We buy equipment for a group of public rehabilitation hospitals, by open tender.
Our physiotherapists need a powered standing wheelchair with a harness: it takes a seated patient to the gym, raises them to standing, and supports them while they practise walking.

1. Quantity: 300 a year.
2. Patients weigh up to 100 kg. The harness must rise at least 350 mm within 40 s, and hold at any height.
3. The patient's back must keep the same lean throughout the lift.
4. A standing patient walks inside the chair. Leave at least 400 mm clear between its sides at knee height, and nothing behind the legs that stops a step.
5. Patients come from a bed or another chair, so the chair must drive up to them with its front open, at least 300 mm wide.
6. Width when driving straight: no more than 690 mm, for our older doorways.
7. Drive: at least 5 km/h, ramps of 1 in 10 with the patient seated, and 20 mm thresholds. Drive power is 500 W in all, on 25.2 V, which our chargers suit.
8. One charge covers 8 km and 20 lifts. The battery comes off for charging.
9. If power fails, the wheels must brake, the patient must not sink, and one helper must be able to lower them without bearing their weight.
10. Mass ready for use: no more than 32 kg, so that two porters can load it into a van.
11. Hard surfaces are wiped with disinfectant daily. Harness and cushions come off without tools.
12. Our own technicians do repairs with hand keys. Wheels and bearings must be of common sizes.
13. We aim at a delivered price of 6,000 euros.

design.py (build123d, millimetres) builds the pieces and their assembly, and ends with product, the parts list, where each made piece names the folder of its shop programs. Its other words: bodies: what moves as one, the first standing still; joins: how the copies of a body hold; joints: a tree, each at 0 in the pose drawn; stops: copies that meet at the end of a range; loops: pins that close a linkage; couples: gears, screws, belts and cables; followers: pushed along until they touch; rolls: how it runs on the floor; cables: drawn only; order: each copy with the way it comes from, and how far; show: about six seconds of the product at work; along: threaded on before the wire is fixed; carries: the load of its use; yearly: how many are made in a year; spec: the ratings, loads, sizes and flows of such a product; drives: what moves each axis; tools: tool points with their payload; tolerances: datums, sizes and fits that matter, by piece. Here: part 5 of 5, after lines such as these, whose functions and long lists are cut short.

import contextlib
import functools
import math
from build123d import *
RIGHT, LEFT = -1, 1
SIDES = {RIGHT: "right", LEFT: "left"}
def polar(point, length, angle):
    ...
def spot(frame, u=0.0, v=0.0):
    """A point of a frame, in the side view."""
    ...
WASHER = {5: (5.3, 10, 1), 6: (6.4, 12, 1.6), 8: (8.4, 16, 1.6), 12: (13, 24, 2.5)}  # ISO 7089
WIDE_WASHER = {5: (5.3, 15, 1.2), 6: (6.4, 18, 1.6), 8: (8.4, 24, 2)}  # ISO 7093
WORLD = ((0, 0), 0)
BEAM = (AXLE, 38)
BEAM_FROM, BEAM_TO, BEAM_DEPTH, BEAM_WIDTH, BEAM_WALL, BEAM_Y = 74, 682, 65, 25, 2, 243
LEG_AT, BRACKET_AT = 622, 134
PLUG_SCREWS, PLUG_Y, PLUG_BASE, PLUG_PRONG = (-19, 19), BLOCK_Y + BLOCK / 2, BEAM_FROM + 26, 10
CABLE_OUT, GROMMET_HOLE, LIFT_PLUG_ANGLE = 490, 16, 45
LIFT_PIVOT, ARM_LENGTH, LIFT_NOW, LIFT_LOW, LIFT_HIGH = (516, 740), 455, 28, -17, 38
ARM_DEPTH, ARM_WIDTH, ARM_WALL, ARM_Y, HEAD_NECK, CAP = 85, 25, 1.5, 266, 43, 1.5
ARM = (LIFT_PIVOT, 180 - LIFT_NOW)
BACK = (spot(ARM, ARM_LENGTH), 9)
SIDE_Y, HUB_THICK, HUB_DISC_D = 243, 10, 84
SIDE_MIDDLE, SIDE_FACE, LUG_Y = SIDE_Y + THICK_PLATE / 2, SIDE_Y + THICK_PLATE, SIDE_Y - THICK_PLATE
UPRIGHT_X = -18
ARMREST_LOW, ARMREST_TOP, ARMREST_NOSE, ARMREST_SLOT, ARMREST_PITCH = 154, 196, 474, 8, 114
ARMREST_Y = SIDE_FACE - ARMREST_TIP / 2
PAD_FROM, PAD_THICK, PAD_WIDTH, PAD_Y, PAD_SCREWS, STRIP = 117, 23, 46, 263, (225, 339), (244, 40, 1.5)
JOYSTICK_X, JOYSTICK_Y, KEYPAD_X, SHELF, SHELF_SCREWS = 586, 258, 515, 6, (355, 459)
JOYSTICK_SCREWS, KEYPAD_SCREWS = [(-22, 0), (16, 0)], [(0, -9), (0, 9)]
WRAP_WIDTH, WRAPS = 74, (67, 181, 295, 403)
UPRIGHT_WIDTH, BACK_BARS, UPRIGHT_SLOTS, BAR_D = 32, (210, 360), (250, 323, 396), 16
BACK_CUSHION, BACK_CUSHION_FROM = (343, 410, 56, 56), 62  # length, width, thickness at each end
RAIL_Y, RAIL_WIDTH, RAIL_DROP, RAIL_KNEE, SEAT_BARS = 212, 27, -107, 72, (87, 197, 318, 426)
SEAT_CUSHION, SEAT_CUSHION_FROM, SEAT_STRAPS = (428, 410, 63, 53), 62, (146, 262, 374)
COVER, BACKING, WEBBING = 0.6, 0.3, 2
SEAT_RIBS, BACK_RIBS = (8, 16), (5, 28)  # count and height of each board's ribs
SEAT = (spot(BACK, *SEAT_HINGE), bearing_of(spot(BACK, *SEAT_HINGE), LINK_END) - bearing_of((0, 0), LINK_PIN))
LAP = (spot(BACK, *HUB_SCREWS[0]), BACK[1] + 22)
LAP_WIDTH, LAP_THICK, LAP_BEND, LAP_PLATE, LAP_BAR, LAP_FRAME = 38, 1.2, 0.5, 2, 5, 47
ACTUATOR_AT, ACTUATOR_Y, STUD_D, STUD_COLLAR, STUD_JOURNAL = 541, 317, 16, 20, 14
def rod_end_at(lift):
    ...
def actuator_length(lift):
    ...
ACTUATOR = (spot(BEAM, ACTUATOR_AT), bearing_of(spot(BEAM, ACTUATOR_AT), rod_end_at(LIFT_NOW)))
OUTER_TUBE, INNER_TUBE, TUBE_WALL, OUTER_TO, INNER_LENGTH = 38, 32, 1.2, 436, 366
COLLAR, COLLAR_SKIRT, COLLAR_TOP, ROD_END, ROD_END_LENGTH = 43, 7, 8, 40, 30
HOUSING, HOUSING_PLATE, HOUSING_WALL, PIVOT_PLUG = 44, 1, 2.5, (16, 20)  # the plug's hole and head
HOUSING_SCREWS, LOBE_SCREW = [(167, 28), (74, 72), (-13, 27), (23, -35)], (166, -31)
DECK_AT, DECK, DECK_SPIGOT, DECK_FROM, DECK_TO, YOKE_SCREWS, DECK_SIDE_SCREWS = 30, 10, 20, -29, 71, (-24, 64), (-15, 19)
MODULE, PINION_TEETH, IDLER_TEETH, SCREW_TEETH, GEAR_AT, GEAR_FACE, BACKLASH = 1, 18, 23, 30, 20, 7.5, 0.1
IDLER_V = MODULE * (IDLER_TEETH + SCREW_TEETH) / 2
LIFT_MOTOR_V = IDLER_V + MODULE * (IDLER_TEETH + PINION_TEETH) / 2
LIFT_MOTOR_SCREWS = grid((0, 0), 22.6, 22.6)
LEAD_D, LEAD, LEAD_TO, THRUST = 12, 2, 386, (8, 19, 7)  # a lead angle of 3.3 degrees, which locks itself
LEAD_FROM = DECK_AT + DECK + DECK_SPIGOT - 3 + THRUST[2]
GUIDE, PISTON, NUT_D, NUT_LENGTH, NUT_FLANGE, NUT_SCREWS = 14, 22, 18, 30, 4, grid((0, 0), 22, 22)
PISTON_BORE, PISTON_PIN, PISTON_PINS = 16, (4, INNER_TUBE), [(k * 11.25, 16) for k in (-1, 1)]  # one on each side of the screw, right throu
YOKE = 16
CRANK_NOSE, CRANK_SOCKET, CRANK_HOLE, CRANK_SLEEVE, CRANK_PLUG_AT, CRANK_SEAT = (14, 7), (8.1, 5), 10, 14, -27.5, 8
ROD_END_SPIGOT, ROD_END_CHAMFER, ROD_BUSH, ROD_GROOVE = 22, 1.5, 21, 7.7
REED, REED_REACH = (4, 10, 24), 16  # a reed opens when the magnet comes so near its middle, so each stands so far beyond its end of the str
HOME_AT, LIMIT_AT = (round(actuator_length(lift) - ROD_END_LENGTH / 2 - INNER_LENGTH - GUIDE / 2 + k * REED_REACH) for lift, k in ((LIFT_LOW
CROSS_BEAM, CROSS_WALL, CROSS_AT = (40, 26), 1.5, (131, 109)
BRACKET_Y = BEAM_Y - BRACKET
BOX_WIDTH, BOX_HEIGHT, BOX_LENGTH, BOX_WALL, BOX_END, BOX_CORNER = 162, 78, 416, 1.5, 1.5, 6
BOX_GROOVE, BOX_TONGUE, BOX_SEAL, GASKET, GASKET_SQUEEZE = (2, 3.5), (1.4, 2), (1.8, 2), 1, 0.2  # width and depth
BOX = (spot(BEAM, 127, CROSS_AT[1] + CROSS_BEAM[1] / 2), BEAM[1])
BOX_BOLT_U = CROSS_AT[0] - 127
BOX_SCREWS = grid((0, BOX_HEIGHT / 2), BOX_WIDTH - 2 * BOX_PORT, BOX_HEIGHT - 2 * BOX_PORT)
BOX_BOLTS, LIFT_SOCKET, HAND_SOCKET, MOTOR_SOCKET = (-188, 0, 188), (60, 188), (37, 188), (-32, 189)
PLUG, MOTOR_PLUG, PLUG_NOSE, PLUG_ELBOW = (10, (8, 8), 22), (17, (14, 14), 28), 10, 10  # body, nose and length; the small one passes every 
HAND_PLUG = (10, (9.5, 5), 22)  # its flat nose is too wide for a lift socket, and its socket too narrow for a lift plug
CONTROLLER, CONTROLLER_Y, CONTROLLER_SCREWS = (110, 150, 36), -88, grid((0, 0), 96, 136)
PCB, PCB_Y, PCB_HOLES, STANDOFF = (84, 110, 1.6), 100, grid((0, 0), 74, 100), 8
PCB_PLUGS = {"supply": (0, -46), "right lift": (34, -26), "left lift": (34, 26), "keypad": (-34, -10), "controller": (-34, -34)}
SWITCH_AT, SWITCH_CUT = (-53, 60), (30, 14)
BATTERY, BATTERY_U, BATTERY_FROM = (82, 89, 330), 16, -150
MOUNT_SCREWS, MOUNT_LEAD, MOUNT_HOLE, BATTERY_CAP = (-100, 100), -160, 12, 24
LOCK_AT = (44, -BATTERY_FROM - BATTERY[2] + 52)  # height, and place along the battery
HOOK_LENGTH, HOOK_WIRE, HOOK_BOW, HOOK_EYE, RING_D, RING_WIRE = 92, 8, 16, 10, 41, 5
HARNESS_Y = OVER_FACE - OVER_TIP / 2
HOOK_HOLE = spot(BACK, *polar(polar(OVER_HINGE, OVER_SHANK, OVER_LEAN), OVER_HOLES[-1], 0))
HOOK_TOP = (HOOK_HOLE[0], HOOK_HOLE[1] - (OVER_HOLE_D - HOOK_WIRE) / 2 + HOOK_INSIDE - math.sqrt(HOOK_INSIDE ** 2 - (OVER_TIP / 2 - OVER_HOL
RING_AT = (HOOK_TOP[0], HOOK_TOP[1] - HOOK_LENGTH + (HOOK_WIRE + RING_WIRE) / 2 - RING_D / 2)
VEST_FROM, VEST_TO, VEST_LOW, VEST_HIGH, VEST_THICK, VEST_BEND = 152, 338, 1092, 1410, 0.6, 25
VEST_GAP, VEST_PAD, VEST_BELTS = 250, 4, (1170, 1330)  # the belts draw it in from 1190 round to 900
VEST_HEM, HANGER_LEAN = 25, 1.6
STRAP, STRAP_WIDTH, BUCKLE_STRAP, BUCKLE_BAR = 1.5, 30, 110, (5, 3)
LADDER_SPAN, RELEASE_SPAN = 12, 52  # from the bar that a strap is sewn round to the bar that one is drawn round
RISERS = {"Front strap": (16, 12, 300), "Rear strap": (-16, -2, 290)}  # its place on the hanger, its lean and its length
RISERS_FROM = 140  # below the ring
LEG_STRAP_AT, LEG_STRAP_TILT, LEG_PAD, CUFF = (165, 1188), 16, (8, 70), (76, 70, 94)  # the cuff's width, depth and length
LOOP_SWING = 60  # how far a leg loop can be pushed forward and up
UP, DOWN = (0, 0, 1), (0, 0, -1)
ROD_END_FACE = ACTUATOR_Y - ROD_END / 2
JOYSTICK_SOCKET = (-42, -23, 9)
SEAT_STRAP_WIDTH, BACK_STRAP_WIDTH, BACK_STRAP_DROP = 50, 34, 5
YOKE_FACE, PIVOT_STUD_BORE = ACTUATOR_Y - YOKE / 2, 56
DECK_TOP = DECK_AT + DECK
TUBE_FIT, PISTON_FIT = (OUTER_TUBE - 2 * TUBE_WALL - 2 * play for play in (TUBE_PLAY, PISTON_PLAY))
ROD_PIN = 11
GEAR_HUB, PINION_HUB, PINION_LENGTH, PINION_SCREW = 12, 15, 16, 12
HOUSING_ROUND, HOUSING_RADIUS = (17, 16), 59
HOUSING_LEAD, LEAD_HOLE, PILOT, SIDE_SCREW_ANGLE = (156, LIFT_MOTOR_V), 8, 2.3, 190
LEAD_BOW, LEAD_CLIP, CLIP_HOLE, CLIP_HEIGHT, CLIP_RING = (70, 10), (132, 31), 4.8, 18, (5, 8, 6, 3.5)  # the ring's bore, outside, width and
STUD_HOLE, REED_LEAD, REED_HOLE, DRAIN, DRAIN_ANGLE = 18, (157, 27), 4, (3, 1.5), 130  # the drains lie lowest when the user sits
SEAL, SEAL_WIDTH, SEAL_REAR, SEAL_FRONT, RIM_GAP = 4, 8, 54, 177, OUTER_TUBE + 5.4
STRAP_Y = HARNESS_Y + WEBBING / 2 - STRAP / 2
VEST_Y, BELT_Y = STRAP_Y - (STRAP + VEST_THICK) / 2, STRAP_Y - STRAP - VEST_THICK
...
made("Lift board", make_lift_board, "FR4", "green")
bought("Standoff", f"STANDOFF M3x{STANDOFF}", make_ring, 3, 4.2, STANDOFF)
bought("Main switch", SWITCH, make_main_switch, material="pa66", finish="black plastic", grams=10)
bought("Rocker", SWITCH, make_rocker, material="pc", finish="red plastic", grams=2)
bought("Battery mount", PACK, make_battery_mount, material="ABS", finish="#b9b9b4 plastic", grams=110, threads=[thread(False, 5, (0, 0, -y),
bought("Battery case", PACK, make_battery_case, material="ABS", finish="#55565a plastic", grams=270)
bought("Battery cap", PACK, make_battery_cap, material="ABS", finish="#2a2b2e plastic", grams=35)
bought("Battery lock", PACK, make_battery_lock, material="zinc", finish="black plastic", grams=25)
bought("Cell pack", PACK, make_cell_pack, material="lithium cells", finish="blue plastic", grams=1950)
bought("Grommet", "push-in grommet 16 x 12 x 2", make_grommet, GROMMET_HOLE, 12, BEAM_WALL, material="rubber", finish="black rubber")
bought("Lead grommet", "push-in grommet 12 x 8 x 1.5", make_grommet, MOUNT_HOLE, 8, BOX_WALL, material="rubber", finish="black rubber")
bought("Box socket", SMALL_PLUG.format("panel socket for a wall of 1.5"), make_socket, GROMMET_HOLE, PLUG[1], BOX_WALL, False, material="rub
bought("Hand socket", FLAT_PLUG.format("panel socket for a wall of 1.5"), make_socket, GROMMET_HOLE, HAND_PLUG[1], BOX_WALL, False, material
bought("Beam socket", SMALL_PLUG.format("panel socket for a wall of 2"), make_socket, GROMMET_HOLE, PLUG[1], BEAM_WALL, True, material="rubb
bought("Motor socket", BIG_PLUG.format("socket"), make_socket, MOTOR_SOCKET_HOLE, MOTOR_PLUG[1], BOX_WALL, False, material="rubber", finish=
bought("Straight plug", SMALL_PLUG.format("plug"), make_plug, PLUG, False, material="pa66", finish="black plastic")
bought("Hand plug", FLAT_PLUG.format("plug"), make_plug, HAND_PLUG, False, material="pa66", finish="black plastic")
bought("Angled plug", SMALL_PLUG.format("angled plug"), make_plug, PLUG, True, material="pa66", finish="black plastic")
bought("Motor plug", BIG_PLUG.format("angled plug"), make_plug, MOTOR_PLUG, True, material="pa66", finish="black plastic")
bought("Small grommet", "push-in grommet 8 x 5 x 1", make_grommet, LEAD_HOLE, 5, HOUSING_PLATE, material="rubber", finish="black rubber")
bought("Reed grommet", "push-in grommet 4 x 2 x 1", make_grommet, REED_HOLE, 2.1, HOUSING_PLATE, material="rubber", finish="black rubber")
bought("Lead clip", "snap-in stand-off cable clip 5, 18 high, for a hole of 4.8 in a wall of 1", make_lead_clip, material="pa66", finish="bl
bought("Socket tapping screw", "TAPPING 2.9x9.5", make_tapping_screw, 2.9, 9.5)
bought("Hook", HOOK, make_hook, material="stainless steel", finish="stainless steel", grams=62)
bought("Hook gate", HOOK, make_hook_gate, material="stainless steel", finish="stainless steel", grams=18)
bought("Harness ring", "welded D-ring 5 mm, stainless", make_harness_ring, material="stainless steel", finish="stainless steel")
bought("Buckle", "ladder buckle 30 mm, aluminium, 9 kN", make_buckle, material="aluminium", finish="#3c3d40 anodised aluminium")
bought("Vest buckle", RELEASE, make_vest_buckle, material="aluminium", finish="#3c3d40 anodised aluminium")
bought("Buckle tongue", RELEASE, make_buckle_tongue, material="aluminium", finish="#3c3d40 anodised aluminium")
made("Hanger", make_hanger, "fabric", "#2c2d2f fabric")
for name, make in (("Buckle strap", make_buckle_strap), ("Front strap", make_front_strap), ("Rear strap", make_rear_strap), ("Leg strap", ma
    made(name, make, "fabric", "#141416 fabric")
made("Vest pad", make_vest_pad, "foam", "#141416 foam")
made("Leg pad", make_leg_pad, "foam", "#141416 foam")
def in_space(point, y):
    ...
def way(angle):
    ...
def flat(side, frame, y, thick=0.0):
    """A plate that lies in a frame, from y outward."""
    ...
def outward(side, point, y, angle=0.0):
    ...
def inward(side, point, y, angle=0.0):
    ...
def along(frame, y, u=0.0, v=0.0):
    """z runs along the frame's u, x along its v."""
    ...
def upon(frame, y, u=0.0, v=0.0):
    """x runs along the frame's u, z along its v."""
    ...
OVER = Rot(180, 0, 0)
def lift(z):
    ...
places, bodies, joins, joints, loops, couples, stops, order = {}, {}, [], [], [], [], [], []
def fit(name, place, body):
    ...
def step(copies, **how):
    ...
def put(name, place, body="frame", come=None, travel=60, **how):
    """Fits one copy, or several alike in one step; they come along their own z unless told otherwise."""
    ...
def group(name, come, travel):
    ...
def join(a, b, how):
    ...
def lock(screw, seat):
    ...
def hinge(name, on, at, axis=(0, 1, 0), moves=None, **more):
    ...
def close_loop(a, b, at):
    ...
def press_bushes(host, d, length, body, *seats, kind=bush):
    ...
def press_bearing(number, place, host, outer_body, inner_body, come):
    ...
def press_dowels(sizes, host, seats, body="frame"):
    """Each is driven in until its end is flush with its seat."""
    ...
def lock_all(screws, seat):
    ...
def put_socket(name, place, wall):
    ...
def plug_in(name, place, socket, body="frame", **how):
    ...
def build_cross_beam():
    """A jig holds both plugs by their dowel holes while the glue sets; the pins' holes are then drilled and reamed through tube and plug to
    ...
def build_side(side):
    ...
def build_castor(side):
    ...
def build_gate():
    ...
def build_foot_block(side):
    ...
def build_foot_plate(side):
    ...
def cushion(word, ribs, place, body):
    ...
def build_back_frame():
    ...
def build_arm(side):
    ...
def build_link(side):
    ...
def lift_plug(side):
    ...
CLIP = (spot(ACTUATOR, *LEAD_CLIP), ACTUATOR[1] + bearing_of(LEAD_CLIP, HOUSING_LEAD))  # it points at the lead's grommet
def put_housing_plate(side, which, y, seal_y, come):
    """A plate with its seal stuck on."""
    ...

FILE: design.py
def build_actuator(side):
    word, y = SIDES[side], side * ACTUATOR_Y
    case, rod, screw, idler, pinion = (f"{word} {part}" for part in ("actuator", "lift", "screw", "idler", "pinion"))
    base, up, down, length = along(ACTUATOR, y), way(ACTUATOR[1]), way(ACTUATOR[1] + 180), actuator_length(LIFT_NOW)
    motor, foot = base * Pos(LIFT_MOTOR_V, 0, DECK_TOP), base * lift(length - ROD_END_LENGTH / 2 - INNER_LENGTH)
    across, turned = way(ACTUATOR[1] + 90), Rot(0, 90, 0)
    with group(f"{word} actuator unit", (0, side, 0), 70):
        deck = put("Deck", base, case)
        press_bearing(608, base * lift(DECK_AT), deck, case, screw, down)
        thrust = base * lift(LEAD_FROM - THRUST[2])
        step([fit("Thrust seat", thrust, case), fit("Thrust race", thrust, screw)], **{"from": up, "travel": 20})
        lead = [fit("Lead screw", base, screw), fit("Lead nut", foot * lift(-GUIDE), rod)]
        step(lead, **{"from": up, "travel": 60})
        put(key(2, 8, "A"), base * Plane.YZ.location * Pos(0, GEAR_AT + 1, 2.8), screw, travel=5)
        gear = put("Screw gear", base * lift(GEAR_AT), screw, down)
        lock(put(thin_nut(6), base * lift(GEAR_AT) * OVER, screw), lead[0])
        with group(f"{word} lift motor", up, 40):
            meshed = motor * Rot(0, 0, 180 / PINION_TEETH)
            drive = [fit("Lift motor", motor, case), fit("Lift motor shaft", meshed, pinion)]
            step(drive)
            small = put("Pinion", meshed * lift(GEAR_AT - DECK_TOP), pinion, down)
            lock(put(set_screw(4, 5), meshed * Pos(PINION_HUB / 2 + 0.5, 0, GEAR_AT - DECK_TOP + PINION_SCREW) * turned, pinion), small)
        put(sunk_screw(4, 16), [base * Pos(LIFT_MOTOR_V + x, v, DECK_AT) * OVER for x, v in LIFT_MOTOR_SCREWS], case)
        middle = put("Idler", base * Pos(IDLER_V, 0, GEAR_AT), idler, down)
        lock(put(shoulder_screw(6, 10), base * Pos(IDLER_V, 0, DECK_AT) * OVER, case), deck)
        yoke = put("Yoke", flat(side, ACTUATOR, YOKE_FACE, YOKE), case, down)
        put(cap_screw(5, 35), [base * Pos(v, 0, 2) * OVER for v in YOKE_SCREWS], case)
        press_bushes(yoke, STUD_JOURNAL, 8, case, inward(side, ACTUATOR[0], YOKE_FACE), outward(side, ACTUATOR[0], YOKE_FACE + YOKE))
        guide, piston = (put(name, foot, rod, travel=100) for name in ("Piston guide", "Piston"))
        lock_all(put(cap_screw(3, 25), [foot * Pos(*at, -GUIDE - NUT_FLANGE) * OVER for at in NUT_SCREWS], rod, travel=30), piston)
        inboard = Rot(0, 0, 90 * side)
        for turn in (Rot(), inboard):
            join(put("Magnet", foot * turn * Pos(PISTON_FIT / 2 - 3.25, 0, -GUIDE / 2) * turned, rod, travel=8), guide, "press")
        put(wide_washer(5), base * lift(LEAD_TO), screw)
        lock(put(button_screw(5, 10), base * lift(LEAD_TO + WIDE_WASHER[5][2]), screw), lead[0])
        put("Inner tube", foot, rod, travel=100)
        press_dowels(PISTON_PIN, piston, [foot * Pos(INNER_TUBE / 2, *at) * turned for at in PISTON_PINS], rod)
        tube = put("Outer tube", base, case, travel=length)
        for turn in (Rot(90, 0, 0), Rot(-90, 0, 0)):
            put(button_screw(4, 8), base * lift(DECK_TOP + 9) * turn * lift(OUTER_TUBE / 2), case)
        join(put("Home switch", base * Pos(OUTER_TUBE / 2, 0, HOME_AT), case, (0, side, 0)), tube, "glue")
        join(put("Limit switch", base * inboard * Pos(OUTER_TUBE / 2, 0, LIMIT_AT), case, (0, -side, 0)), tube, "glue")
        join(put("Collar", base * lift(OUTER_TO), case, travel=length - OUTER_TO), tube, "glue")
        top = base * lift(length) * Rot(0, 0, 90 + 90 * side)
        end = put("Rod end", top, rod)
        join(put(dowel(5, INNER_TUBE), foot * lift(INNER_LENGTH - ROD_PIN) * turned * lift(-INNER_TUBE / 2), rod), end, "press")
        press_bushes(end, STUD_JOURNAL, ROD_BUSH, rod, inward(side, rod_end_at(LIFT_NOW), ROD_END_FACE))
        inner = ACTUATOR_Y - HOUSING / 2 - HOUSING_PLATE
        for k, u in ((1, SEAL_FRONT - SEAL_WIDTH / 2), (-1, SEAL_REAR + SEAL_WIDTH / 2)):
            join(put("Tube seal", upon(ACTUATOR, y, u, k * OUTER_TUBE / 2) * Rot(90 - 90 * k, 0, 0), case, travel=2), tube, "glue")
        plate = put_housing_plate(side, "Inner", inner, inner + HOUSING_PLATE, (0, -side, 0))
        put(button_screw(4, 8), [inward(side, spot(ACTUATOR, DECK_AT + DECK / 2, v), inner) for v in DECK_SIDE_SCREWS], case)
        put("Small grommet", inward(side, spot(ACTUATOR, *HOUSING_LEAD), inner + HOUSING_PLATE), case, travel=10)
        put("Reed grommet", inward(side, spot(ACTUATOR, *REED_LEAD), inner + HOUSING_PLATE), case, travel=10)
        join(put("Lead clip", inward(side, CLIP[0], inner, CLIP[1]), case, travel=10), plate, "snap")
        rim = put("Housing rim", flat(RIGHT, ACTUATOR, -y), case, (0, side, 0))
        join(put("Crank plug", base * Pos(LIFT_MOTOR_V, 0, CRANK_PLUG_AT) * OVER, case, travel=20), rim, "press")
        put("Housing lobe", flat(RIGHT, ACTUATOR, -y), case, (0, side, 0))
        put("Socket tapping screw", [inward(side, spot(ACTUATOR, *at), inner) for at in (*HOUSING_SCREWS, LOBE_SCREW)], case)
        put("Socket tapping screw", along((spot(ACTUATOR, *HOUSING_ROUND), ACTUATOR[1] + SIDE_SCREW_ANGLE), y, HOUSING_RADIUS), case)
    stud_end = YOKE_FACE + YOKE + 1.15
    put(wide_washer(6), outward(side, ACTUATOR[0], stud_end))
    lock(put(button_screw(6, 12), outward(side, ACTUATOR[0], stud_end + WIDE_WASHER[6][2])), mates[side, "stud"])
    lock(put(button_screw(5, 10), top * Pos(0, ROD_GROOVE, ROD_END_LENGTH / 2), rod), end)  # its tip rides in the stud's groove
    cover = put_housing_plate(side, "Outer", ACTUATOR_Y + HOUSING / 2, ACTUATOR_Y + HOUSING / 2 - SEAL, (0, side, 0))
    join(put("Pivot plug", outward(side, ACTUATOR[0], ACTUATOR_Y + HOUSING / 2 + HOUSING_PLATE), case, travel=10), cover, "snap")
    put("Socket tapping screw", [outward(side, spot(ACTUATOR, *at), ACTUATOR_Y + HOUSING / 2 + HOUSING_PLATE) for at in (*HOUSING_SCREWS, LOBE_SCREW)], case)
    hinge(case, "frame", in_space(ACTUATOR[0], y))
    joints.append({"name": rod, "type": "slide", "on": case, "moves": rod, "at": list(foot.position), "axis": up, "range": [round(actuator_length(a) - length, 1) for a in (LIFT_LOW, LIFT_HIGH)]})
    for name, v in ((screw, 0), (idler, IDLER_V), (pinion, LIFT_MOTOR_V)):
        hinge(name, case, in_space(spot(ACTUATOR, GEAR_AT + GEAR_FACE / 2, v), y), up)
    close_loop(rod, "back frame", in_space(rod_end_at(LIFT_NOW), y))
    couples.append({"follows": screw, "drive": rod, "ratio": -360 / LEAD, "between": lead, "unit": True})
    couples.append({"follows": idler, "drive": screw, "ratio": -SCREW_TEETH / IDLER_TEETH, "between": [middle, gear]})
    couples.append({"follows": pinion, "drive": idler, "ratio": -IDLER_TEETH / PINION_TEETH, "between": [small, middle]})
    drives.append({"joint": rod, "by": drive, "rated": 1000, "peak": 1500, "speed": 8.4, "brake": True})


def under_box(u, y):
    return upon(BOX, y, u, -2) * OVER


def motor_plug(side):
    return under_box(MOTOR_SOCKET[0], side * MOTOR_SOCKET[1]) * Rot(0, 0, 180 + 15 * side)


def build_box():
    base = put("Box base", flat(RIGHT, BOX, 0), come=way(BOX[1] + 90))
    put(button_screw(6, 12), [upon(BOX, y, BOX_BOLT_U, BOX_WALL) for y in BOX_BOLTS])
    put(lock_nut(6), [upon(BOX, y, BOX_BOLT_U, -CROSS_WALL) * OVER for y in BOX_BOLTS], travel=35)
    for side, (u, y), plug, panel in ((RIGHT, HAND_SOCKET, "Hand plug", "Hand socket"), *[(side, LIFT_SOCKET, "Straight plug", "Box socket") for side in SIDES]):
        plug_in(plug, under_box(u, side * y), put_socket(panel, upon(BOX, side * y, u), base))
    for side in SIDES:
        way_in = [list(Vector(way(BOX[1] - 90)) * (PLUG_NOSE + 2)), [0, -side * 80, 0], list(Vector(way(BOX[1] + 180)) * 120)]
        plug_in("Motor plug", motor_plug(side), put_socket("Motor socket", upon(BOX, side * MOTOR_SOCKET[1], MOTOR_SOCKET[0]), base), path=way_in)
    join(put("Box seal", flat(RIGHT, BOX, 0), come=way(BOX[1] + 90), travel=10), base, "glue")
    for copy in put("Standoff", [upon(BOX, PCB_Y + y, u) for u, y in PCB_HOLES]):
        join(copy, base, "press")
    put("Lift board", upon(BOX, PCB_Y, 0, STANDOFF))
    put(button_screw(3, 6), [upon(BOX, PCB_Y + y, u, STANDOFF + PCB[2]) for u, y in PCB_HOLES])
    put("Drive controller", upon(BOX, CONTROLLER_Y, 0, BOX_WALL))
    put(button_screw(4, 8), [upon(BOX, CONTROLLER_Y + y, u) * OVER for u, y in CONTROLLER_SCREWS], travel=15)
    with group("lid", way(BOX[1] + 90), 40):
        turned = flat(RIGHT, (spot(BOX, 0, BOX_HEIGHT), BOX[1] + 180), 0)
        lid = put("Box lid", turned)
        join(put("Box seal", turned, come=way(BOX[1] - 90), travel=10), lid, "glue")
        put("Lead grommet", upon(BOX, MOUNT_LEAD, BATTERY_U, BOX_HEIGHT) * OVER, travel=10)
        switch = [fit(name, upon(BOX, SWITCH_AT[1], SWITCH_AT[0], BOX_HEIGHT), "frame") for name in ("Main switch", "Rocker")]
        step(switch, **{"from": way(BOX[1] + 90), "travel": 35})
        join(switch[0], lid, "snap")
        rail = flat(RIGHT, (spot(BOX, BATTERY_U, BOX_HEIGHT), BOX[1]), 0)
        lock = rail * Pos(0, *LOCK_AT)
        pack = [fit("Battery mount", rail, "frame"), fit("Battery lock", lock, "battery lock"), *[fit(name, rail, "battery") for name in ("Battery case", "Battery cap", "Cell pack")]]
        step(pack, **{"from": way(BOX[1] + 90), "travel": 30})
        put(button_screw(5, 10), [upon(BOX, y, BATTERY_U, BOX_HEIGHT - BOX_WALL) * OVER for y in MOUNT_SCREWS])
    for side in SIDES:
        end = BOX_LENGTH / 2 + GASKET - GASKET_SQUEEZE
        put("Box gasket", flat(side, BOX, BOX_LENGTH / 2, GASKET), come=(0, side, 0), travel=10)
        put("Box end", flat(side, BOX, end, BOX_END), come=(0, side, 0), travel=10)
        put(button_screw(3, 8), [outward(side, spot(BOX, *at), end + BOX_END) for at in BOX_SCREWS], travel=12)
    joints.append({"name": "battery", "type": "slide", "on": "frame", "moves": "battery", "at": list(rail.position), "axis": [0, 1, 0], "range": [0, BATTERY[2]], "comes_out": True,
                   "after": {"battery lock": 90}, "holds_by": pack[1::-1]})
    hinge("battery lock", "battery", lock.position, way(BOX[1]), range=[0, 90], holds_by=pack[1:3])


JOYSTICK_PLUG = upon(BACK, -JOYSTICK_Y, JOYSTICK_X, ARMREST_LOW) * Pos(*JOYSTICK_SOCKET) * Rot(0, -90, 0)


def build_trim():
    body = "back frame"
    for side in SIDES:
        strip = put("Pad strip", upon(BACK, side * PAD_Y, sum(PAD_SCREWS) / 2, ARMREST_TOP) * Rot(0, 0, 90 - 90 * side), body)
        put(button_screw(4, 10), [upon(BACK, side * ARMREST_Y, x, ARMREST_TOP + STRIP[2]) for x in PAD_SCREWS], body)
        join(put("Armrest pad", flat(RIGHT, BACK, -side * PAD_Y), body, way(BACK[1] + 90)), strip, "glue")
    under = ARMREST_LOW - SHELF
    put("Joystick shelf", upon(BACK, 0, 0, under), body, way(BACK[1] - 90), 20)
    put(button_screw(4, 12), [upon(BACK, -ARMREST_Y, x, under) * OVER for x in SHELF_SCREWS], body, travel=15)
    step([fit(name, upon(BACK, -JOYSTICK_Y, JOYSTICK_X, ARMREST_LOW), body) for name in ("Joystick", "Joystick knob")], **{"from": way(BACK[1] + 90), "travel": 30})
    plug_in("Hand plug", JOYSTICK_PLUG, "Joystick-1", body)
    put("Keypad", upon(BACK, -JOYSTICK_Y, KEYPAD_X, ARMREST_LOW), body)
    put(button_screw(4, 12), [upon(BACK, y - JOYSTICK_Y, u + x, under) * OVER for u, holes in ((JOYSTICK_X, JOYSTICK_SCREWS), (KEYPAD_X, KEYPAD_SCREWS)) for x, y in holes], body, travel=15)
    for x in WRAPS:
        wrap = put("Cable wrap", Location(Plane(in_space(spot(BACK, x, ARMREST_LOW + 8), -SIDE_MIDDLE), x_dir=(0, -1, 0), z_dir=way(BACK[1] + 180))), body, in_place="tied")
        join(wrap, "Side plate-1", "tie")
    place = upon(SEAT, 0, SEAT_CUSHION_FROM, RAIL_DROP + BAR_D / 2)
    with group("seat cushion", way(SEAT[1] + 90), 30):
        cover, _ = cushion("Seat", SEAT_RIBS, place, "seat")
    for u in SEAT_STRAPS:
        for k, side in enumerate(SIDES):
            strap = put("Seat strap", upon(SEAT, 0, u, RAIL_DROP + BAR_D / 2) * Rot(0, 0, 90 * side) * Rot(90, 0, 0), "seat", in_place="threaded")
            join(strap, cover, "sew")
            join(strap, f"Seat rail-{k + 1}", "tie")  # it shuts with hook and loop
    back = (spot(BACK, UPRIGHT_X + BAR_D / 2, BACK_CUSHION_FROM + BACK_CUSHION[0]), BACK[1] - 90)
    with group("back cushion", way(BACK[1]), 60):
        _, backing = cushion("Back", BACK_RIBS, upon(back, 0), "backrest")
    for z in UPRIGHT_SLOTS:
        for k, side in enumerate(SIDES):
            at = (spot(BACK, UPRIGHT_X + BAR_D / 2, z - BACK_STRAP_DROP), back[1])
            strap = put("Back strap", upon(at, 0) * Rot(0, 0, 90 * side) * Rot(90, 0, 0), "backrest", in_place="threaded")
            join(strap, backing, "sew")
            join(strap, f"Upright-{k + 1}", "tie")  # it shuts with hook and loop


def strap_place(at, run, outside):
    return Location(Plane(at, x_dir=run, z_dir=Vector(run).cross(Vector(outside))))


def build_lap_belt():
    """Each hub's front screw holds one anchor."""
    body, middle = "back frame", strap_place(in_space(LAP[0], 0), (0, 1, 0), way(LAP[1]))
    belt = [fit(name, middle, body) for name in ("Lap buckle", "Lap button", "Lap tongue")]
    belt += [fit("Lap strap", middle * Rot(0, 90 - 90 * side, 0), body) for side in SIDES] + [fit("Lap anchor", inward(side, LAP[0], SIDE_Y, LAP[1]), body) for side in SIDES]
    step(belt, **{"from": way(LAP[1]), "travel": 40})
    for side in SIDES:
        put(washer(8), inward(side, LAP[0], SIDE_Y - LAP_PLATE), body, travel=10)
        lock(put(button_screw(8, 25), inward(side, LAP[0], SIDE_Y - LAP_PLATE - WASHER[8][2]), body, travel=30), mates[side, body])


def leg_buckle(side):
    """The place of a leg strap and of its buckle."""
    y, z = polar((0, 0), 1, -90 - LEG_STRAP_TILT)
    return strap_place((VEST_TO + STRAP / 2, side * LEG_STRAP_AT[0], LEG_STRAP_AT[1]), (0, side * y, z), (1, 0, 0)) * Pos(BUCKLE_STRAP + RELEASE_SPAN, 0, 0)


def put_release(place):
    halves = [fit(name, place, "harness") for name in ("Vest buckle", "Buckle tongue")]
    step(halves, **{"from": list(Plane(place).y_dir), "travel": 20})
    return halves


def build_harness():
    body, risers = "harness", []
    for side in SIDES:
        y = side * HARNESS_Y
        place = Location(Plane(in_space(HOOK_TOP, y), x_dir=(0, -side, 0), z_dir=(-side, 0, 0)))
        hook = put("Hook", place, body, DOWN, 40, turn={"at": in_space((HOOK_TOP[0], HOOK_TOP[1] - HOOK_BOW), y), "axis": [-side, 0, 0], "angle": 125})
        ring = put("Harness ring", flat(RIGHT, (RING_AT, HANGER_LEAN), -y), body, path=[[0, 0, 32], [0, -side * 50, 0]])
        put("Hook gate", place, body, (1, 0, 0), 20)  # it is hinged to the hook and springs shut
        hanger = put("Hanger", upon((RING_AT, HANGER_LEAN), y) * Rot(0, 0, 90 + 90 * side), body, in_place="threaded")
        join(ring, hook, "linked")
        join(hanger, ring, "linked")
        for name, (u, lean, _) in RISERS.items():
            eye = strap_place(in_space(spot((RING_AT, HANGER_LEAN), u, -RISERS_FROM), side * STRAP_Y), way(lean - 90), (0, -side, 0)) * Pos(BUCKLE_STRAP, 0, 0)
            buckle = put("Buckle", eye * Pos(LADDER_SPAN, 0, 0), body, (0, -side, 0), 20)
            top = put("Buckle strap", eye, body, in_place="threaded")
            risers.append(put(name, eye * Pos(LADDER_SPAN, 0, 0), body, in_place="threaded"))
            join(top, hanger, "sew")
            join(top, buckle, "tie")
            join(risers[-1], buckle, "tie")
    middle = lift((VEST_LOW + VEST_HIGH) / 2)
    vest = put("Vest", middle, body, in_place="threaded")
    for z in VEST_BELTS:
        place = strap_place((VEST_TO - VEST_THICK - STRAP / 2, RELEASE_SPAN / 2, z), (0, 1, 0), (1, 0, 0))
        socket, tongue = put_release(place)
        belt = put("Vest belt", place, body, in_place="threaded")
        for a, b, how in ((belt, vest, "sew"), (belt, socket, "tie"), (belt, tongue, "tie")):
            join(a, b, how)
    join(put("Vest pad", middle, body, in_place="threaded"), vest, "glue")
    for riser in risers:
        join(riser, vest, "sew")
    hinge(body, "overhead arms", in_space(HOOK_HOLE, 0), slack=True)  # each hook swings in its own hole, and is taken off before the arms are stowed
    for side, word in SIDES.items():
        place, loop = leg_buckle(side), f"{word} leg loop"
        socket, tongue = put_release(place)
        tab = put("Buckle strap", place * Pos(-RELEASE_SPAN, 0, 0), body, in_place="threaded")
        leg, pad = put("Leg strap", place, body, in_place="threaded"), put("Leg pad", place, loop, in_place="threaded")
        cuff = put("Cuff", place * Pos(-4, -(STRAP + WEBBING) / 2, 0) * Rot(180, 0, 0) * Rot(0, 90, 0), body, in_place="threaded")
        for a, b, how in ((tab, vest, "sew"), (tab, socket, "tie"), (leg, tongue, "tie"), (leg, vest, "sew"), (pad, leg, "glue"), (cuff, leg, "sew")):
            join(a, b, how)
        # The seat, coming level, pushes the loop forward and up: the webbing bends, and the pad lies on the cushion.
        hinge(loop, body, (VEST_FROM, side * LEG_STRAP_AT[0], VEST_LOW), (0, -1, 0), range=[0, LOOP_SWING], flexes=leg)
        followers.append({"joint": loop, "between": [pad, "Seat cover-1"], "toward": -1})


drives, followers, mates = [], [], {}
build_cross_beam()
for side in SIDES:
    build_side(side)
for side in SIDES:
    build_castor(side)
    build_foot_block(side)
build_gate()
for side in SIDES:
    build_foot_plate(side)
build_box()
with group("back frame and seat", (0, 0, 1), 300):
    build_back_frame()
    build_lap_belt()
for side in SIDES:
    build_arm(side)
    build_link(side)
for side in SIDES:
    plug_in("Angled plug", lift_plug(side), mates[side, "socket"])
    build_actuator(side)
build_trim()
build_harness()
hinge("back frame", "right arm", in_space(BACK[0], -ARM_Y))
close_loop("left arm", "back frame", in_space(BACK[0], ARM_Y))
hinge("seat", "back frame", in_space(SEAT[0], 0))


# ---------------------------------------------------------------- cables

def cable(d, *points, finish="black rubber"):
    """Each point is a body, a place and, where it matters, the way in which the cable runs there."""
    through = []
    for k, (body, at, *given) in enumerate(points):
        before, after = Vector(points[max(k - 1, 0)][1]), Vector(points[min(k + 1, len(points) - 1)][1])
        through.append([body, list(at), list(given[0] if given else (after - before).normalized())])
    return {"d": d, "finish": finish, "through": through}


def on(body, frame, u, v, y, heading=None):
    """A point of a cable; its heading is an angle in the frame, or a vector."""
    ways = [] if heading is None else [heading if isinstance(heading, tuple) else way(frame[1] + heading)]
    return (body, in_space(spot(frame, u, v), y), *ways)


def in_box(u, y, v, heading=None):
    return on("frame", BOX, u, v, y, heading)


def from_board(plug):
    u, y = PCB_PLUGS[plug]
    return [in_box(u, PCB_Y + y, STANDOFF + PCB[2], 90)]


def to_board(plug):
    u, y = PCB_PLUGS[plug]
    return [in_box(u, PCB_Y + y, STANDOFF + PCB[2], -90)]


def controller_plug(y, heading):
    return in_box(28, CONTROLLER_Y + y, BOX_WALL + 26, heading)


def from_plug(body, place, sizes, angled=False):
    """Where a cable leaves its plug."""
    end = Plane(place * (Pos(sizes[2], 0, PLUG_ELBOW) * Rot(0, 90, 0) if angled else lift(sizes[2])))
    return body, list(end.origin), tuple(end.z_dir)


def backward(point):
    return (*point[:2], tuple(-v for v in point[2]))


def to_socket(side, at):
    """Down on to the back of a socket in the box's floor."""
    return in_box(at[0], side * at[1], PLUG_NOSE + 2, -90)


def into_beam(side, at, lane):
    """From a plug under the box into the beam, through the bracket."""
    y, middle = side * at[1], side * PLUG_Y
    return [from_plug("frame", under_box(at[0], y), PLUG), on("frame", BEAM, 156 + 3 * lane, 45, y), on("frame", BEAM, BRACKET_AT, lane, side * (BRACKET_Y - 6), (0, side, 0)),
            on("frame", BEAM, BRACKET_AT, lane, side * BEAM_Y, (0, side, 0)), on("frame", BEAM, BRACKET_AT + 18, lane, middle + side * 5, 0)]


def motor_cables(side):
    over = [in_box(4, -168, 56)] if side == RIGHT else [in_box(10, 5, 58, (0, 1, 0)), in_box(-10, 140, 58)]
    return [cable(9, controller_plug(side * 58, 90), *over, to_socket(side, MOTOR_SOCKET)),
            cable(9, from_plug("frame", motor_plug(side), MOTOR_PLUG, True), on("frame", BEAM, 15, 101, side * 212, 180))]


def lift_cables(side):
    """In the box, in the beam, and from the plug on the beam to the actuator."""
    case, out, lane = f"{SIDES[side]} actuator", (0, side, 0), ACTUATOR_Y - HOUSING / 2 - HOUSING_PLATE - CLIP_HEIGHT
    arc = [(polar((math.dist(LEAD_CLIP, HOUSING_LEAD) - CLIP_HEIGHT, lane + CLIP_HEIGHT), CLIP_HEIGHT, turn - 90), polar((0, 0), 1, turn)) for turn in (0, 45, 90)]
    bend = [on(case, CLIP, u, 0, side * y, tuple(Vector(way(CLIP[1])) * ahead + Vector(out) * aside)) for (u, y), (ahead, aside) in arc]
    over = [in_box(55, 20, 42, (0, -1, 0)), in_box(60, -160, 42, (0, -1, 0))] if side == RIGHT else [in_box(46, 158, 44)]
    return [cable(5, *from_board(f"{SIDES[side]} lift"), *over, to_socket(side, LIFT_SOCKET)),
            cable(5, *into_beam(side, LIFT_SOCKET, 2.7), on("frame", BEAM, CABLE_OUT - 40, 0, side * (BEAM_Y + 17), 0), on("frame", BEAM, CABLE_OUT - 6.5, 0, side * (BEAM_Y + 17), 0)),
            cable(5, from_plug("frame", lift_plug(side), PLUG, True), on(case, ACTUATOR, *LEAD_BOW, side * (lane + 2), 0), on(case, CLIP, 0, 0, side * lane, 0),
                  *bend, on(case, ACTUATOR, *HOUSING_LEAD, side * (ACTUATOR_Y - 14), out))]


def reed_leads(side):
    case, y, face = f"{SIDES[side]} actuator", side * ACTUATOR_Y, side * (ACTUATOR_Y - OUTER_TUBE / 2 - 1.5)
    motor, out, plate = on(case, ACTUATOR, HOUSING_LEAD[0], LIFT_MOTOR_V - 14, y, 90), (0, side, 0), ACTUATOR_Y - HOUSING / 2
    return [cable(2, on(case, ACTUATOR, HOME_AT + REED[2] / 2, 21.5, y, 0), on(case, ACTUATOR, 144, 22.5, y, 0), motor),
            cable(2, on(case, ACTUATOR, LIMIT_AT - REED[2] / 2, 0, face, 180), on(case, ACTUATOR, 205, 0, face, 180), on(case, ACTUATOR, 176, 4, side * (plate - 5)),
                  on(case, ACTUATOR, 163, 18, side * (plate - 11)), on(case, ACTUATOR, *REED_LEAD, side * (plate - 3), out), on(case, ACTUATOR, *REED_LEAD, side * (plate + 2), out),
                  on(case, ACTUATOR, 154, LIFT_MOTOR_V - 11, side * (ACTUATOR_Y - 9)))]


def hand_cables():
    arm, back, cap, middle, bar = "right arm", "back frame", -ARM_Y - ARM_WIDTH, -PLUG_Y, -SIDE_FACE - 2.6
    slope = lambda k: tuple(Vector(way(ARM[1])) * 0.85 + Vector(0, 0.53 * k, 0))
    return [cable(5, *from_board("keypad"), in_box(-10, 40, 48), in_box(44, -20, 50, (0, -1, 0)), in_box(42, -160, 50, (0, -1, 0)), to_socket(RIGHT, HAND_SOCKET)),
            cable(5, *into_beam(RIGHT, HAND_SOCKET, -2.7), on("frame", BEAM, ACTUATOR_AT - 90, -14, middle, 0), on("frame", BEAM, ACTUATOR_AT, -14, middle, 0), on("frame", BEAM, LEG_AT, 0, middle, 0),
                  on("frame", BEAM, BEAM_TO + 12, 0, middle, 0), on("frame", WORLD, 562, 576, -264), on("frame", WORLD, 556, 625, -277), on("frame", WORLD, 548, 680, -294), on(arm, ARM, -8, 0, cap - 8, 0),
                  on(arm, ARM, 18, 0, cap + 1, slope(1)), on(arm, ARM, 40, 0, cap + 7, 0), on(arm, ARM, ARM_LENGTH - 40, 0, cap + 7, 0), on(arm, ARM, ARM_LENGTH - 18, 0, cap + 1, slope(-1)),
                  on(arm, ARM, ARM_LENGTH + 2, -10, cap - 5), on(back, BACK, -6, 52, cap - 3), on(back, BACK, 8, 105, -267), on(back, BACK, 36, ARMREST_LOW + 3.2, bar, 0),
                  on(back, BACK, WRAPS[-1] + WRAP_WIDTH / 2, ARMREST_LOW + 3.2, bar, 0), on(back, BACK, 480, ARMREST_LOW + 3.4, -JOYSTICK_Y - 11), backward(from_plug(back, JOYSTICK_PLUG, HAND_PLUG)))]


def battery_lead(du, *rest, finish):
    return cable(4, in_box(BATTERY_U + du, MOUNT_LEAD, BOX_HEIGHT, -90), *rest, finish=finish)


def switch_lead(k, finish):
    """Feed, switched feed and the lamp's return."""
    blade = in_box(SWITCH_AT[0] + 10 * k, SWITCH_AT[1], BOX_HEIGHT - 28, -90)
    return cable(2, blade, in_box(4 * k - 38, 28, 36), in_box(3 * k + 2, -40 + 3 * k, 48), controller_plug(18 + 4 * k, -90), finish=finish)


def pull_cord(y, *points, body="harness"):
    return cable(4, *[(body, in_space(at, y)) for at in points], finish="black fabric")


GROIN = (leg_buckle(RIGHT) * Pos(252, -15, 0)).position

def copies(name):
    return [place * shapes[name]() for place in places[name]]


if __name__ == "__main__":
    assembly = Compound(children=[
        *copies("Cross beam"),  # Cross beam
        *copies("Cross plug"),  # Cross plug
        *copies("Dowel 5x26"),  # Dowel 5x26
        *copies("Right beam"),  # Right beam
        *copies("Grommet"),  # Grommet
        *copies("Beam socket"),  # Beam socket
        *copies("Beam plug"),  # Beam plug
        *copies("Box bracket"),  # Box bracket
        *copies("Dowel 6x20"),  # Dowel 6x20
        *copies("Button screw M6x20"),  # Button screw M6x20
        *copies("Knee"),  # Knee
        *copies("Level pin"),  # Level pin
        *copies("Leg"),  # Leg
        *copies("Dowel 6x24"),  # Dowel 6x24
        *copies("Button screw M6x25"),  # Button screw M6x25
        *copies("Pivot stud"),  # Pivot stud
        *copies("Wide washer M8"),  # Wide washer M8
        *copies("Button screw M8x16"),  # Button screw M8x16
        *copies("Motor plate"),  # Motor plate
        *copies("Cap screw M8x30"),  # Cap screw M8x30
        *copies("Right gearmotor case"),  # Right gearmotor case
        *copies("Stator"),  # Stator
        *copies("Windings"),  # Windings
        *copies("Rotor"),  # Rotor
        *copies("Gear cluster"),  # Gear cluster
        *copies("Output shaft"),  # Output shaft
        *copies("Brake"),  # Brake
        *copies("Rotor bearing"),  # Rotor bearing
        *copies("Output bearing"),  # Output bearing
        *copies("Cap screw M6x25"),  # Cap screw M6x25
        *copies("Tip holder"),  # Tip holder
        *copies("Cap screw M8x25"),  # Cap screw M8x25
        *copies("Tip clevis"),  # Tip clevis
        *copies("Tip tube"),  # Tip tube
        *copies("Tube plug"),  # Tube plug
        *copies("Dowel 4x28"),  # Dowel 4x28
        *copies("Roller"),  # Roller
        *copies("Shoulder screw 8x30"),  # Shoulder screw 8x30
        *copies("Lock nut M6"),  # Lock nut M6
        *copies("Cap screw M5x12"),  # Cap screw M5x12
        *copies("Plunger body"),  # Plunger body
        *copies("Plunger pin"),  # Plunger pin
        *copies("Key 5x22"),  # Key 5x22
        *copies("Wheel rim"),  # Wheel rim
        *copies("Drive tyre"),  # Drive tyre
        *copies("Washer M12"),  # Washer M12
        *copies("Thin nut M12"),  # Thin nut M12
        *copies("Hub cap"),  # Hub cap
        *copies("Dowel 5x20"),  # Dowel 5x20
        *copies("Button screw M5x25"),  # Button screw M5x25
        *copies("Left beam"),  # Left beam
        *copies("Left knee"),  # Left knee
        *copies("Left leg"),  # Left leg
        *copies("Left gearmotor case"),  # Left gearmotor case
        *copies("Left tip holder"),  # Left tip holder
        *copies("Right castor block"),  # Right castor block
        *copies("Dowel 8x20"),  # Dowel 8x20
        *copies("Bearing 6202 outer ring"),  # Bearing 6202 outer ring
        *copies("Bearing 6202 inner ring"),  # Bearing 6202 inner ring
        *copies("Stem spacer"),  # Stem spacer
        *copies("Bearing 6002 outer ring"),  # Bearing 6002 outer ring
        *copies("Bearing 6002 inner ring"),  # Bearing 6002 inner ring
        *copies("Fork"),  # Fork
        *copies("Stem"),  # Stem
        *copies("Lock nut M12"),  # Lock nut M12
        *copies("Castor rim"),  # Castor rim
        *copies("Castor tyre"),  # Castor tyre
        *copies("Castor trim"),  # Castor trim
        *copies("Bearing 608 outer ring"),  # Bearing 608 outer ring
        *copies("Bearing 608 inner ring"),  # Bearing 608 inner ring
        *copies("Inner spacer"),  # Inner spacer
        *copies("Outer spacer"),  # Outer spacer
        *copies("Castor axle"),  # Castor axle
        *copies("Sunk screw M5x12"),  # Sunk screw M5x12
        *copies("Stem cap"),  # Stem cap
        *copies("Right foot block"),  # Right foot block
        *copies("Detent body"),  # Detent body
        *copies("Detent ball"),  # Detent ball
        *copies("Button screw M6x45"),  # Button screw M6x45
        *copies("Left castor block"),  # Left castor block
        *copies("Left foot block"),  # Left foot block
        *copies("Dowel 4x14"),  # Dowel 4x14
        *copies("Hinge tongue"),  # Hinge tongue
        *copies("Gate tongue"),  # Gate tongue
        *copies("Cap screw M5x10"),  # Cap screw M5x10
        *copies("Gate bar"),  # Gate bar
        *copies("Dowel 8x28"),  # Dowel 8x28
        *copies("Right foot plate"),  # Right foot plate
        *copies("Shoulder screw 8x70"),  # Shoulder screw 8x70
        *copies("Left foot plate"),  # Left foot plate
        *copies("Box base"),  # Box base
        *copies("Button screw M6x12"),  # Button screw M6x12
        *copies("Hand socket"),  # Hand socket
        *copies("Hand plug"),  # Hand plug
        *copies("Box socket"),  # Box socket
        *copies("Straight plug"),  # Straight plug
        *copies("Motor socket"),  # Motor socket
        *copies("Motor plug"),  # Motor plug
        *copies("Box seal"),  # Box seal
        *copies("Standoff"),  # Standoff
        *copies("Lift board"),  # Lift board
        *copies("Button screw M3x6"),  # Button screw M3x6
        *copies("Drive controller"),  # Drive controller
        *copies("Button screw M4x8"),  # Button screw M4x8
        *copies("Box lid"),  # Box lid
        *copies("Lead grommet"),  # Lead grommet
        *copies("Main switch"),  # Main switch
        *copies("Rocker"),  # Rocker
        *copies("Battery mount"),  # Battery mount
        *copies("Battery lock"),  # Battery lock
        *copies("Battery case"),  # Battery case
        *copies("Battery cap"),  # Battery cap
        *copies("Cell pack"),  # Cell pack
        *copies("Button screw M5x10"),  # Button screw M5x10
        *copies("Box gasket"),  # Box gasket
        *copies("Box end"),  # Box end
        *copies("Button screw M3x8"),  # Button screw M3x8
        *copies("Frame tube"),  # Frame tube
        *copies("Bar plug"),  # Bar plug
        *copies("Seat rail"),  # Seat rail
        *copies("Bush 16x12"),  # Bush 16x12
        *copies("Cross bar"),  # Cross bar
        *copies("Button screw M8x20"),  # Button screw M8x20
        *copies("Link post"),  # Link post
        *copies("Seat spacer"),  # Seat spacer
        *copies("Side plate"),  # Side plate
        *copies("Lug"),  # Lug
        *copies("Button screw M8x25"),  # Button screw M8x25
        *copies("Stop cam"),  # Stop cam
        *copies("Button screw M6x16"),  # Button screw M6x16
        *copies("Hub disc"),  # Hub disc
        *copies("Left side plate"),  # Left side plate
        *copies("Back bar"),  # Back bar
        *copies("Upright"),  # Upright
        *copies("Bush 10x7"),  # Bush 10x7
        *copies("Bush 14x8"),  # Bush 14x8
        *copies("Top bar"),  # Top bar
        *copies("Top plug"),  # Top plug
        *copies("Grip"),  # Grip
        *copies("Overhead arm"),  # Overhead arm
        *copies("Left overhead arm"),  # Left overhead arm
        *copies("Hinge sleeve"),  # Hinge sleeve
        *copies("Button screw M8x45"),  # Button screw M8x45
        *copies("Long plunger body"),  # Long plunger body
        *copies("Long plunger pin"),  # Long plunger pin
        *copies("Top stud"),  # Top stud
        *copies("Lap buckle"),  # Lap buckle
        *copies("Lap button"),  # Lap button
        *copies("Lap tongue"),  # Lap tongue
        *copies("Lap strap"),  # Lap strap
        *copies("Lap anchor"),  # Lap anchor
        *copies("Washer M8"),  # Washer M8
        *copies("Arm tube"),  # Arm tube
        *copies("Arm head"),  # Arm head
        *copies("Dowel 4x12"),  # Dowel 4x12
        *copies("Button screw M4x10"),  # Button screw M4x10
        *copies("Bush 14x12"),  # Bush 14x12
        *copies("Level rod"),  # Level rod
        *copies("Steel bush 10x7"),  # Steel bush 10x7
        *copies("Rod glider"),  # Rod glider
        *copies("Pivot sleeve"),  # Pivot sleeve
        *copies("Level sleeve"),  # Level sleeve
        *copies("Arm cap"),  # Arm cap
        *copies("Seat link"),  # Seat link
        *copies("Bush 10x10"),  # Bush 10x10
        *copies("Shoulder screw 10x10"),  # Shoulder screw 10x10
        *copies("Angled plug"),  # Angled plug
        *copies("Deck"),  # Deck
        *copies("Thrust seat"),  # Thrust seat
        *copies("Thrust race"),  # Thrust race
        *copies("Lead screw"),  # Lead screw
        *copies("Lead nut"),  # Lead nut
        *copies("Key 2x8"),  # Key 2x8
        *copies("Screw gear"),  # Screw gear
        *copies("Thin nut M6"),  # Thin nut M6
        *copies("Lift motor"),  # Lift motor
        *copies("Lift motor shaft"),  # Lift motor shaft
        *copies("Pinion"),  # Pinion
        *copies("Set screw M4x5"),  # Set screw M4x5
        *copies("Sunk screw M4x16"),  # Sunk screw M4x16
        *copies("Idler"),  # Idler
        *copies("Shoulder screw 6x10"),  # Shoulder screw 6x10
        *copies("Yoke"),  # Yoke
        *copies("Cap screw M5x35"),  # Cap screw M5x35
        *copies("Piston guide"),  # Piston guide
        *copies("Piston"),  # Piston
        *copies("Cap screw M3x25"),  # Cap screw M3x25
        *copies("Magnet"),  # Magnet
        *copies("Wide washer M5"),  # Wide washer M5
        *copies("Inner tube"),  # Inner tube
        *copies("Dowel 4x32"),  # Dowel 4x32
        *copies("Outer tube"),  # Outer tube
        *copies("Home switch"),  # Home switch
        *copies("Limit switch"),  # Limit switch
        *copies("Collar"),  # Collar
        *copies("Rod end"),  # Rod end
        *copies("Dowel 5x32"),  # Dowel 5x32
        *copies("Bush 14x21"),  # Bush 14x21
        *copies("Tube seal"),  # Tube seal
        *copies("Inner housing plate"),  # Inner housing plate
        *copies("Housing seal"),  # Housing seal
        *copies("Small grommet"),  # Small grommet
        *copies("Reed grommet"),  # Reed grommet
        *copies("Lead clip"),  # Lead clip
        *copies("Housing rim"),  # Housing rim
        *copies("Crank plug"),  # Crank plug
        *copies("Housing lobe"),  # Housing lobe
        *copies("Socket tapping screw"),  # Socket tapping screw
        *copies("Wide washer M6"),  # Wide washer M6
        *copies("Outer housing plate"),  # Outer housing plate
        *copies("Pivot plug"),  # Pivot plug
        *copies("Pad strip"),  # Pad strip
        *copies("Armrest pad"),  # Armrest pad
        *copies("Joystick shelf"),  # Joystick shelf
        *copies("Button screw M4x12"),  # Button screw M4x12
        *copies("Joystick"),  # Joystick
        *copies("Joystick knob"),  # Joystick knob
        *copies("Keypad"),  # Keypad
        *copies("Cable wrap"),  # Cable wrap
        *copies("Seat backing"),  # Seat backing
        *copies("Seat board"),  # Seat board
        *copies("Seat deck"),  # Seat deck
        *copies("Seat foam"),  # Seat foam
        *copies("Seat cover"),  # Seat cover
        *copies("Seat strap"),  # Seat strap
        *copies("Back backing"),  # Back backing
        *copies("Back board"),  # Back board
        *copies("Back deck"),  # Back deck
        *copies("Back foam"),  # Back foam
        *copies("Back cover"),  # Back cover
        *copies("Back strap"),  # Back strap
        *copies("Hook"),  # Hook
        *copies("Harness ring"),  # Harness ring
        *copies("Hook gate"),  # Hook gate
        *copies("Hanger"),  # Hanger
        *copies("Buckle"),  # Buckle
        *copies("Buckle strap"),  # Buckle strap
        *copies("Front strap"),  # Front strap
        *copies("Rear strap"),  # Rear strap
        *copies("Vest"),  # Vest
        *copies("Vest buckle"),  # Vest buckle
        *copies("Buckle tongue"),  # Buckle tongue
        *copies("Vest belt"),  # Vest belt
        *copies("Vest pad"),  # Vest pad
        *copies("Leg strap"),  # Leg strap
        *copies("Leg pad"),  # Leg pad
        *copies("Cuff"),  # Cuff
    ])

product = {
    "name": "Powered standing wheelchair with harness",
    "yearly": 300,
    "pieces": pieces,
    "bodies": bodies,
    "joins": joins,
    "joints": joints,
    "loops": loops,
    "couples": couples,
    "stops": stops,
    "followers": followers,
    "drives": drives,
    "tools": [{"on": "Overhead arm-1", "at": in_space(HOOK_HOLE, 0), "payload_kg": 100}],
    "rolls": {"along": [1, 0, 0], "wheels": [["right wheel", "Drive tyre-1"], ["left wheel", "Drive tyre-2"], ["right castor", "Castor tyre-1"], ["left castor", "Castor tyre-2"]]},
    # Battery rail: 25.2 V (29.4 V full), 40 A fuse in the pack, 4 mm2 leads to the drive controller's main relay.
    # The main switch carries that relay's coil (0.2 A) and its own lamp; off, it cuts all drives and the wheel brakes close.
    # Drive controller, 2 x 20 A: each gear motor's three phases, five Hall wires and 24 V brake coil (0.5 A) in one cable of 9, plugged in under the box.
    # Lift rail: 25.2 V from behind that relay through the board's 10 A fuse and its own relay to two bridges, 2.3 A each, held to 3.5 A; a 1 A fuse feeds the joystick.
    # The joystick's power key, under the user's hand, latches and carries the coil of the board's relay: off, it stops the lift as well as the wheels.
    # Logic rail: 5 V, 50 mA from the board's regulator, for its processor, both two-channel Hall encoders, the four end switches and the keypad.
    # Each lift motor, its encoder and its two end switches share one 8-core cable of 5; keypad and joystick share another through the right beam and arm.
    # These cables are moulded to their plugs, and part under the box, on the beams and at the joystick; the lift's plugs are round and the hand control's flat.
    # With any of this dead, the user is wound down by hand at the actuators' pinions.
    # The board tells the controller to drive slowly when the chair is raised, and passes the joystick's two bus wires on to it.
    "cables": [
        battery_lead(-2, in_box(14, -134, 60), controller_plug(-16, -90), finish="red rubber"),
        battery_lead(2, in_box(25, -144, 54), controller_plug(-30, -90), finish="black rubber"),
        *[switch_lead(k, f"{colour} rubber") for k, colour in enumerate(("red", "yellow", "black"), -1)],
        cable(5, controller_plug(46, 90), in_box(16, 2, 46), *to_board("supply")),
        cable(3, controller_plug(34, 90), in_box(-6, 10, 42), *to_board("controller")),
        *[lead for side in SIDES for leads in (motor_cables, lift_cables, reed_leads) for lead in leads(side)],
        *hand_cables(),
        cable(3, *[on("back frame", BACK, x, ARMREST_LOW + 24, -JOYSTICK_Y, 0) for x in (KEYPAD_X + 9, JOYSTICK_X - 41)]),
        *[pull_cord(side * STRAP_Y, (168, 1580), (150, 1530), (128, 1400), (136, 1335), (178, 1320)) for side in SIDES],  # the helper's hand loops
        pull_cord(-VEST_Y, (188, VEST_LOW), (176, 1030), (204, 890), (189, 822), (186, 663), (182, 622), (208, 598), (218, 500)),
        pull_cord(GROIN.Y, (GROIN.X, GROIN.Z), (320, 691), body="right leg loop"),
    ],
    "carries": [{"on": ["Overhead arm-1", "Left overhead arm-1"], "newtons": 1000}],
    "order": order,
    "tolerances": {"together": [["Cross beam", "Cross plug"]]},
    "show": [{"move": {"right lift": -230}, "seconds": 2}, {"move": {"right lift": 35}, "seconds": 2.5}, {"move": {"roll": 500}, "seconds": 2}],
    "spec": {"grams": 32000, "size": [None, 690, None], "volts": 25.2, "watts": 500},
}
